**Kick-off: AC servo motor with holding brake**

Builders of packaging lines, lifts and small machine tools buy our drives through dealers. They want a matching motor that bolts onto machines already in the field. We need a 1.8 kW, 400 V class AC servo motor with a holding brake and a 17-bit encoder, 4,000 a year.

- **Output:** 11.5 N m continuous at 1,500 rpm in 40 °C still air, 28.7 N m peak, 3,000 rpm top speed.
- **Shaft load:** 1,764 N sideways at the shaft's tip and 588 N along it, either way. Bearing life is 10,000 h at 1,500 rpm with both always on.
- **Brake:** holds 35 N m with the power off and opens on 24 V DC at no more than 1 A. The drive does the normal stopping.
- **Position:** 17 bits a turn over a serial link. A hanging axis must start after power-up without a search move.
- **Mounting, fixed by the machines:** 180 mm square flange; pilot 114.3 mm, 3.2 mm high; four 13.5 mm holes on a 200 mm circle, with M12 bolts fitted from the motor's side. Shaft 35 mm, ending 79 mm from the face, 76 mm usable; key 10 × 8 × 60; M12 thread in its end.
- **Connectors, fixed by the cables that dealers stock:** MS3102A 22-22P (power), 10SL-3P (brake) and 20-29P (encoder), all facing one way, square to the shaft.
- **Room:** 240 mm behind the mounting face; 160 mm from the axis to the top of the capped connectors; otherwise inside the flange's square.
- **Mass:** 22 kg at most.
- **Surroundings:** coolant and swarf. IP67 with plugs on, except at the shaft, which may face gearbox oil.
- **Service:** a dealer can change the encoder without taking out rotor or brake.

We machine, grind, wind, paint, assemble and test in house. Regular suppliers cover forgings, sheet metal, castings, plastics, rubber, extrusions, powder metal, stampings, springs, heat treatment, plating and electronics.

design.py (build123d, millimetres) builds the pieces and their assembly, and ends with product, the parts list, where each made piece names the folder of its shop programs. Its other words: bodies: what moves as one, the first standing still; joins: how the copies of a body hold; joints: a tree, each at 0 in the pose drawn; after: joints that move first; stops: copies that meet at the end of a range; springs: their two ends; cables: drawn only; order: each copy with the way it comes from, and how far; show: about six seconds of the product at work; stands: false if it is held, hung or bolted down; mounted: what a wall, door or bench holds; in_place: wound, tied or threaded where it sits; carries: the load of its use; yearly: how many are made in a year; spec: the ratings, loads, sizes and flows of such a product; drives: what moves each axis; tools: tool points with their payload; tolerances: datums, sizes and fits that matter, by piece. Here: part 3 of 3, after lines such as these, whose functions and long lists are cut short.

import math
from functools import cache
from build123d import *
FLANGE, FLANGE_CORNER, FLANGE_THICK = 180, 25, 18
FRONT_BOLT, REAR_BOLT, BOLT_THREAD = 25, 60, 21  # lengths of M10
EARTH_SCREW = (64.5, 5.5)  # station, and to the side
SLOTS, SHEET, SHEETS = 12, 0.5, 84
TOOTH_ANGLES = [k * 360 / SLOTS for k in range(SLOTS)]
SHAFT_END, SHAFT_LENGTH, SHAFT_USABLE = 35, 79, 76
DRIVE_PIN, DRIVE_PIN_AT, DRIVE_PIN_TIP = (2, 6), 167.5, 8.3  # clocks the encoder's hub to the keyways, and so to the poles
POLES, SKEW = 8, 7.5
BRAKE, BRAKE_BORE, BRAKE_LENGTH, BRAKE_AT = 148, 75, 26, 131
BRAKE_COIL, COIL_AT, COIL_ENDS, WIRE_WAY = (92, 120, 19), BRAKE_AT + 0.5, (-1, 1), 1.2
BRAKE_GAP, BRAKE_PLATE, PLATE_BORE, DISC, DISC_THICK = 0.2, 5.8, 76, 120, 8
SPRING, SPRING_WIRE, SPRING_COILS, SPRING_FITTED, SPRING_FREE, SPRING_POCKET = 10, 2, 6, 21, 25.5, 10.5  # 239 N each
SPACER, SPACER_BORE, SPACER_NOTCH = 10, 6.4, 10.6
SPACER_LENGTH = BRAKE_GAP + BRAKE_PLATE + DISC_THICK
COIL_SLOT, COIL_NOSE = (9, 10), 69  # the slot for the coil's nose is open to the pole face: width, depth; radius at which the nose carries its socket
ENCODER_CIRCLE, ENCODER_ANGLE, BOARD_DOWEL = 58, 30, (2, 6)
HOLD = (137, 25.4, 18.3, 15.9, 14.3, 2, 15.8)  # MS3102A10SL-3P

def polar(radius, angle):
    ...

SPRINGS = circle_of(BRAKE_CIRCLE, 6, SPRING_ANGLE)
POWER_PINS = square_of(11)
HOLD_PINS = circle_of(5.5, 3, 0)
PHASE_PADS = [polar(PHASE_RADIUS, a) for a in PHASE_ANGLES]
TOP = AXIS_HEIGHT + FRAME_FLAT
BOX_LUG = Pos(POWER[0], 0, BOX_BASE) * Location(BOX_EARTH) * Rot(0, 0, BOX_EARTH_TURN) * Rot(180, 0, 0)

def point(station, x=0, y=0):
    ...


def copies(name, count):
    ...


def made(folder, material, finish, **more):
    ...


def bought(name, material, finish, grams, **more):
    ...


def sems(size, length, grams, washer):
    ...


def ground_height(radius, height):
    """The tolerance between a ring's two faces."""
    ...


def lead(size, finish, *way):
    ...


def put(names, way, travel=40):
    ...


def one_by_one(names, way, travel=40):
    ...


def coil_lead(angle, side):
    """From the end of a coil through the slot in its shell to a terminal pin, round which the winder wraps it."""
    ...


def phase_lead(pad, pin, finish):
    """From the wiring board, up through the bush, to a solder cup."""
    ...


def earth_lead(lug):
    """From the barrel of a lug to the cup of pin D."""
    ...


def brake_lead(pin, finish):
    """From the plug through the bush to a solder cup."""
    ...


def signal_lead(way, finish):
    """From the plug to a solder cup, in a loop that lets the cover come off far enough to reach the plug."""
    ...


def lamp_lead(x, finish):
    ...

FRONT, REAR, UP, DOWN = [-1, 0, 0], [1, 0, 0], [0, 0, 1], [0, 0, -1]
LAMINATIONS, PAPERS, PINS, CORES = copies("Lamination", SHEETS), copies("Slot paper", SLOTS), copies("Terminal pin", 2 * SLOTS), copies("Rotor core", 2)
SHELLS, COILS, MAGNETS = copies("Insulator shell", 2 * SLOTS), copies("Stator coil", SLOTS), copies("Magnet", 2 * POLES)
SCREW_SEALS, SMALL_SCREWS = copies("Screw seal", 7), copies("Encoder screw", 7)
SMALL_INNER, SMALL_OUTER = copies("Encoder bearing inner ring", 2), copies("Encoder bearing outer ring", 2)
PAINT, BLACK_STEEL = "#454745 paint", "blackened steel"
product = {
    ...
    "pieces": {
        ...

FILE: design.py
        "Drive pin": bought("slotted spring pin ISO 8752, {} x {}".format(*DRIVE_PIN), "spring steel", "blackened spring steel", 0.1, flexible=True),
        "Encoder coupling": made("encoder_coupling", "stainless spring steel 301", "bright steel", flexible=True),
        "Encoder base": made("encoder_base", "aluminium 6061-T6", "aluminium"),
        "Encoder lamp": bought("infrared LED 850 nm with lens, 1.5 V 20 mA", "glass", "gold", 0.3),
        "Lamp bush": bought("rubber cable bush with collar for a 4 mm hole", "rubber NBR", "black rubber", 0.1),
        "Encoder hub": made("encoder_hub", "stainless steel 303", "bright steel"),
        "Encoder bearing inner ring": bought("ball bearing 6803-2RS 17 x 26 x 5, light-contact seals", "bearing steel 100Cr6", "bright steel", 3.7),
        "Encoder bearing outer ring": bought("ball bearing 6803-2RS 17 x 26 x 5, light-contact seals", "bearing steel 100Cr6", "bright steel", 4),
        "Encoder spacer": made("encoder_spacer", "aluminium 6061-T6", "aluminium"),
        "Encoder disc": bought("glass code disc 40 x 16 x 1: 512 lines, an index, and U, V and W pole tracks for 8 poles", "glass", "clear", 2.6),
        "Board dowel": {"bought": "ISO2338 {}x{}".format(*BOARD_DOWEL)},
        "Encoder board": made("encoder_board", "FR4", "green"),
        "Encoder socket": bought("JST PH header B5B-PH-K", "PA6", "white plastic", 0.3),
        "Encoder plug": bought("JST PH plug PHR-5", "PA6", "white plastic", 0.3),
        "Lead bush": bought("rubber cable bush with collar for a 22 mm hole", "rubber NBR", "black rubber", 1),
        "Earth lug": bought("bare ring terminal 1.5 mm2, M4", "copper, tinned", "tin", 0.7),
        "Power receptacle": bought("circular connector MS3102A22-22P, 4 pins, 500 V 46 A, conductive shell finish", "aluminium", "#23261f paint", 55),
        "Brake receptacle": bought("circular connector MS3102A10SL-3P, 3 pins, 13 A", "aluminium", "#23261f paint", 10),
        "Encoder receptacle": bought("circular connector MS3102A20-29P, 17 pins, 13 A", "aluminium", "#3a3e36 paint", 40),
        "Gasket 22": bought("conductive flange gasket for shell size 22, wire mesh in rubber", "rubber NBR", "black rubber", 1),  # it earths the shell on the box's bare top
        "Gasket 10": bought("flange gasket for shell size 10", "rubber NBR", "black rubber", 0.5),
        "Gasket 20": bought("flange gasket for shell size 20", "rubber NBR", "black rubber", 0.9),
        "Large cap": bought("soft vinyl cap 35 x 25", "TPE", "#101010 plastic", 4.5),
        "Small cap": bought("soft vinyl cap 16 x 18", "TPE", "#101010 plastic", 1.4),
        "Middle cap": bought("soft vinyl cap 32 x 24", "TPE", "#101010 plastic", 4),
        "Rating plate": bought("self-adhesive polyester label 36 x 26", "PET", "#f0f0f0 plastic", 0.4),
        "Voltage sticker": bought("self-adhesive polyester label 27 x 12", "PET", "#55aaf0 plastic", 0.1),
        # Screws without a spring washer, toothed washer or lock washer are set in threadlocker
        "Front bolt": {"bought": f"ISO4762 M10x{FRONT_BOLT}", "finish": BLACK_STEEL},
        "Rear bolt": {"bought": f"ISO4762 M10x{REAR_BOLT}", "finish": BLACK_STEEL},
        "Lock washer": bought("spring lock washer M10, DIN 7980, square section, 10.2 x 16 x 2.5", "spring steel", BLACK_STEEL, 2),
        "Retainer screw": {"bought": "ISO4762 M5x30", "finish": BLACK_STEEL},
        "Screw seal": bought("bonded seal M5, 5.7 x 9 x 1, nitrile", "steel", "zinc steel", 0.3),
        "Plate screw": {"bought": "ISO7380 M6x30"},
        "Brake screw": {"bought": "ISO4762 M5x16", "finish": BLACK_STEEL},
        "Cover screw": {"bought": "ISO4762 M4x12", "finish": BLACK_STEEL},
        "Hub screw": {"bought": "ISO4762 M4x10"},
        "Encoder screw": {"bought": "ISO4762 M2.5x6"},
        "Long screw": sems(3, 35, 2.2, "bonded seal"),  # its hole leads into the motor
        "Box screw": sems(3, 25, 1.7, "bonded seal"),
        "Receptacle screw": sems(3, 8, 1, "bonded seal"),  # its hole leads into the box or the cover
        "Earth screw": sems(4, 8, 1.8, "toothed washer"),  # frame and box are bare under their lugs
    },
    "bodies": {
        "stator": ["Frame-1"],
        "rotor": ["Shaft-1", "Output key-1", "Key tape-1", *CORES, "Core key-1", *copies("Balance ring", 2), *MAGNETS, "Magnet band-1", "Front bearing inner ring-1", "Rear bearing inner ring-1",
                  "Bearing circlip-1", "Hub circlip-1", "Brake hub-1", "Hub key-1", "Friction disc-1", "Drive pin-1", "Encoder hub-1", *SMALL_INNER, "Encoder disc-1", "Hub screw-1"],
        "pressure plate": ["Pressure plate-1"],
    },
    "joins": [
        *[[sheet, "Frame-1", "press"] for sheet in LAMINATIONS],  # the heated frame is shrunk over the varnished stack
        *[[sheet, following, "weld"] for sheet, following in zip(LAMINATIONS, LAMINATIONS[1:])],  # three laser seams along the rim's grooves
        *[[COILS[k % SLOTS], shell, "glue"] for k, shell in enumerate(SHELLS)],  # impregnating varnish
        *[[paper, shell, "glue"] for paper, shell in zip(PAPERS, SHELLS)],
        *[[pin, SHELLS[SLOTS + k // 2], "press"] for k, pin in enumerate(PINS)],
        *[["Wiring board-1", pin, "solder"] for pin in PINS],
        *[[name, "Shaft-1", "press"] for name in (*CORES, "Balance ring-1", "Balance ring-2", "Front bearing inner ring-1", "Rear bearing inner ring-1", "Brake hub-1")],  # all are warmed to go on
        *[[magnet, CORES[k // POLES], "glue"] for k, magnet in enumerate(MAGNETS)],  # laid between the ribs unmagnetised, and magnetised once the band is on
        *[["Magnet band-1", ring, "glue"] for ring in copies("Balance ring", 2)],
        *[["Key tape-1", name, "glue"] for name in ("Shaft-1", "Output key-1")],
        ["Shaft seal-1", "Flange-1", "press"],
        *[[pin, seat, "press"] for pin, seat in (("Dowel-1", "Frame-1"), ("Drive pin-1", "Shaft-1"), ("Board dowel-1", "Encoder base-1"), ("Board dowel-2", "Encoder base-1"))],
        *[[bush, wall, "press"] for bush, wall in (("Lead bush-1", "Frame-1"), ("Lead bush-2", "Brake housing-1"), ("Lamp bush-1", "Encoder base-1"))],
        ["Brake coil-1", "Brake body-1", "glue"],
        ["Brake socket-1", "Brake coil-1", "solder"],
        ["Brake plug-1", "Brake socket-1", "press"],
        *[[ring, "Encoder hub-1", "press"] for ring in SMALL_INNER],  # the front one is pressed on until the pair has 20 N of preload
        *[[ring, "Encoder base-1", "glue"] for ring in SMALL_OUTER],
        ["Encoder lamp-1", "Encoder base-1", "glue"],
        ["Encoder disc-1", "Encoder hub-1", "glue"],
        ["Encoder socket-1", "Encoder board-1", "solder"],
        ["Encoder plug-1", "Encoder socket-1", "press"],
        ["Large cap-1", "Power receptacle-1", "press"],  # the caps are stretched over the threads, and pull off by hand
        ["Small cap-1", "Brake receptacle-1", "press"],
        ["Middle cap-1", "Encoder receptacle-1", "press"],
        ["Rating plate-1", "Frame-1", "glue"],
        ["Voltage sticker-1", "Connector box-1", "glue"],
    ],
    "joints": [
        {"name": "brake release", "type": "slide", "on": "stator", "moves": "pressure plate", "at": point(BRAKE_AT), "axis": REAR, "range": [0, BRAKE_GAP]},  # the coil pulls, the springs return
        {"name": "shaft", "type": "hinge", "on": "stator", "moves": "rotor", "at": point(0), "axis": REAR, "after": {"brake release": BRAKE_GAP}},
    ],
    "stops": [{"joint": "brake release", "at": 0, "between": ["Pressure plate-1", "Friction disc-1"]}, {"joint": "brake release", "at": BRAKE_GAP, "between": ["Pressure plate-1", "Brake body-1"]}],
    "springs": [{"copy": name, "from": ["pressure plate", point(BRAKE_AT - BRAKE_GAP, *p)], "to": ["stator", point(BRAKE_AT - BRAKE_GAP + SPRING_FITTED, *p)]} for name, p in zip(copies("Brake spring", 6), SPRINGS)],
    # 1.8 kW at 1500 rpm, 3000 rpm at most. 235 turns on each tooth, four teeth in parallel, 0.82 mWb through a tooth when hot:
    # 11.5 N m at 7.4 A with 120 W lost in the copper, 29 N m at 20 A, 286 V between phases at top speed.
    # The brake's springs press with 1430 N: it holds 43.6 N m at a friction of 0.3, and 58 at the lining's usual 0.4. Its coil pulls 2000 N when hot and 10% short of volts
    "drives": [{"joint": "shaft", "by": ["Stator coil-1", "Magnet-1"], "rated": 11.5, "peak": 28.7, "speed": 18000, "brake": True}],
    "tools": [{"on": "Shaft-1", "at": point(-SHAFT_LENGTH), "payload_kg": 180}],
    # Supply rails, all from the drive's cabinet:
    #   three phases, 400 V class, 8.4 A rated and 20 A peak, behind the drive's fuses and overload guard: power receptacle A, B, C, three 1.5 mm2 leads, the wiring board's buried rings, four coils each, its star ring.
    #     D is earth, with one lead to the frame and one to the connector box.
    #   24 V DC, 0.8 A, from the brake relay with its fuse and suppressor: brake receptacle A and B, two 0.5 mm2 leads, the keyed plug, the brake coil.
    #   5 V DC, 0.1 A: encoder receptacle, five leads (5 V, 0 V, the RS-485 pair, shield), the keyed plug, the board; two leads from the board feed the lamp.
    #     At power-on the encoder sends the sector that its pole tracks show, so the drive commutates at once, with the brake shut; the index then gives the exact angle.
    #   The cabinet's stop button opens the drive's contactor and the brake relay, and the springs then close the brake.
    "cables": [
        *[coil_lead(angle, side) for angle in TOOTH_ANGLES for side in (0, 1)],
        phase_lead(PHASE_PADS[0], POWER_PINS[3], "red plastic"),
        phase_lead(PHASE_PADS[1], POWER_PINS[2], "white plastic"),
        phase_lead(PHASE_PADS[2], POWER_PINS[0], "blue plastic"),
        earth_lead(Pos(*EARTH_SCREW, TOP)),
        earth_lead(BOX_LUG),
        *[lead(0.7, "copper", (point(HOLD[0], x, BRAKE_COIL[1] / 2), UP), (point(HOLD[0], x, COIL_NOSE), UP)) for x in COIL_ENDS],
        brake_lead(HOLD_PINS[1], "red plastic"),
        brake_lead(HOLD_PINS[2], "black plastic"),
        *[signal_lead(way, f"{colour} plastic") for way, colour in enumerate(("red", "black", "blue", "white", "green"))],
        lamp_lead(0.6, "red plastic"),
        lamp_lead(-0.6, "black plastic"),
    ],
    "order": [
        put("Frame-1", UP), put("Guide screw-1", UP),
        {"group": "stator", "steps": [
            *one_by_one(LAMINATIONS, REAR, 10),
            put(SHELLS[:SLOTS], FRONT), put(PAPERS, REAR), put(SHELLS[SLOTS:], REAR), put(PINS, REAR),
            {"put": COILS, "in_place": "wound"},
            put("Wiring board-1", REAR),  # it comes with its three leads; the pins are soldered from its open side, and the whole stator is then varnished
        ]},
        put("@stator", REAR, 100),  # once cold, the frame gets its end faces, seats and end holes, true to the stator's bore
        put("Dowel-1", REAR),
        {"group": "rotor", "steps": [
            put("Shaft-1", UP),
            put("Balance ring-1", REAR, 150), put("Core key-1", UP), *one_by_one(CORES, REAR, 150),
            *[put(name, [0, *polar(1, k * 360 / POLES + (k // POLES - 0.5) * SKEW)], 20) for k, name in enumerate(MAGNETS)],
            put("Balance ring-2", REAR, 110),
            {"put": ["Magnet band-1"], "in_place": "wound"},
            put("Hub key-1", UP), put("Brake hub-1", REAR, 90), put("Hub circlip-1", REAR, 60),
            put(["Rear bearing inner ring-1", "Rear bearing outer ring-1"], REAR, 50), put("Drive pin-1", UP),
            put("Bearing retainer-1", FRONT, 130),
            put(["Front bearing inner ring-1", "Front bearing outer ring-1"], FRONT, 120), put("Bearing circlip-1", FRONT, 100),
            {"group": "flange", "steps": [put("Flange-1", UP), put("Flange O-ring-1", REAR)]},
            put("@flange", FRONT, 120), put(SCREW_SEALS[:4], FRONT), put(copies("Retainer screw", 4), FRONT), put("Shaft seal-1", FRONT, 100),
        ]},
        put("@rotor", FRONT, 180),
        put(copies("Front bolt", 4), FRONT),

        {"group": "housing", "steps": [
            put("Brake housing-1", UP), put("Wave washer-1", FRONT, 60), put("Bearing O-ring-1", FRONT, 60),  # the O-ring keeps the washer in
            {"group": "brake", "steps": [
                put("Brake body-1", UP), put("Brake coil-1", FRONT), put("Brake socket-1", UP), put(copies("Brake spring", 6), FRONT), put(copies("Brake spacer", 3), FRONT),
                put("Pressure plate-1", FRONT), put("Friction disc-1", FRONT), put("Cover plate-1", FRONT), put(copies("Plate screw", 3), FRONT),  # a mandrel in the body's bore centres the disc until the springs clamp it
            ]},
            put("@brake", FRONT, 60), put(SCREW_SEALS[4:], REAR), put(copies("Brake screw", 3), REAR), put("Housing O-ring-1", FRONT),
        ]},
        put("@housing", REAR, 90),  # the brake stays shut, with its disc centred; the bearing enters first, and the free shaft is turned until the spline drops in
        put(copies("Lock washer", 4), REAR), put(copies("Rear bolt", 4), REAR, 70),
        {"group": "encoder", "steps": [
            put("Encoder base-1", UP), put(["Encoder lamp-1", "Lamp bush-1", *copies("Board dowel", 2)], REAR),
            {"group": "spindle", "steps": [put("Encoder hub-1", UP), put([SMALL_INNER[1], SMALL_OUTER[1]], FRONT), put("Encoder spacer-1", FRONT), put([SMALL_INNER[0], SMALL_OUTER[0]], FRONT)]},
            put("@spindle", REAR),
            put("Encoder disc-1", REAR),  # turned in these bearings under a microscope, tapped true to 0.003 (36 seconds of arc), and only then cured
            {"group": "board", "steps": [put("Encoder board-1", UP), put("Encoder socket-1", REAR)]},
            put("@board", REAR), put(SMALL_SCREWS[:3], REAR),
            put("Encoder coupling-1", FRONT), put(SMALL_SCREWS[3:5], FRONT),  # the unit is now run against a master, and keeps its errors in its memory
        ]},
        put("@encoder", REAR), put("Hub screw-1", REAR), put(SMALL_SCREWS[5:], REAR),
        put("Encoder plug-1", REAR),  # on test, direct current pulls the rotor onto phase U, and the encoder stores that angle as its zero
        put("Cover gasket-1", REAR), put("Encoder cover-1", REAR, 60), put(copies("Cover screw", 4), REAR, 60),
        put(copies("Lead bush", 2), UP), put("Brake plug-1", UP), put("Earth lug-1", UP), put("Earth screw-1", UP),
        {"group": "box", "steps": [put("Connector box-1", UP), put("Earth lug-2", DOWN), put("Earth screw-2", DOWN)]},
        put("Box gasket-1", UP), put("@box", UP), put(copies("Box screw", 4), UP),
        put(["Gasket 22-1", "Gasket 10-1", "Gasket 20-1"], UP),
        put(["Power receptacle-1", "Brake receptacle-1", "Encoder receptacle-1"], UP),
        put(copies("Long screw", 4), UP, 60), put(copies("Receptacle screw", 8), UP),
        put(["Large cap-1", "Small cap-1", "Middle cap-1", "Rating plate-1"], UP), put("Voltage sticker-1", [0, -1, 0]),
        put("Output key-1", UP),
        {"put": ["Key tape-1"], "in_place": "wound"},
    ],
    "show": [
        {"move": {"brake release": BRAKE_GAP}, "seconds": 0.4},
        {"move": {"shaft": 90}, "seconds": 0.8},
        {"move": {"shaft": -90}, "seconds": 1},
        {"move": {"shaft": 1080}, "seconds": 3.4},
        {"move": {"brake release": 0}, "seconds": 0.4},
    ],
    "carries": [{"on": ["Shaft-1"], "newtons": 1764}, {"on": ["Shaft-1"], "newtons": 588, "way": REAR}],
    "tolerances": {"Brake spacer": ground_height((SPACER + SPACER_BORE) / 4, SPACER_LENGTH), "Pressure plate": ground_height((DISC + PLATE_BORE) / 4, BRAKE_PLATE)},
    "stands": False,
    "mounted": ["Flange-1"],
    "spec": {
        "size": [None, FLANGE, 233],
        "grams": 19000,
        "mates": [["Flange-1", "PCD 200"], ["Shaft-1", "M12"]],
        "volts": 400, "watts": 1800, "ip": 67,  # watts at the shaft; IP67 with the plugs on, and not at the shaft's opening
        "loads": [{"joint": "shaft", "newton_metres": 28.7}],
    },
}
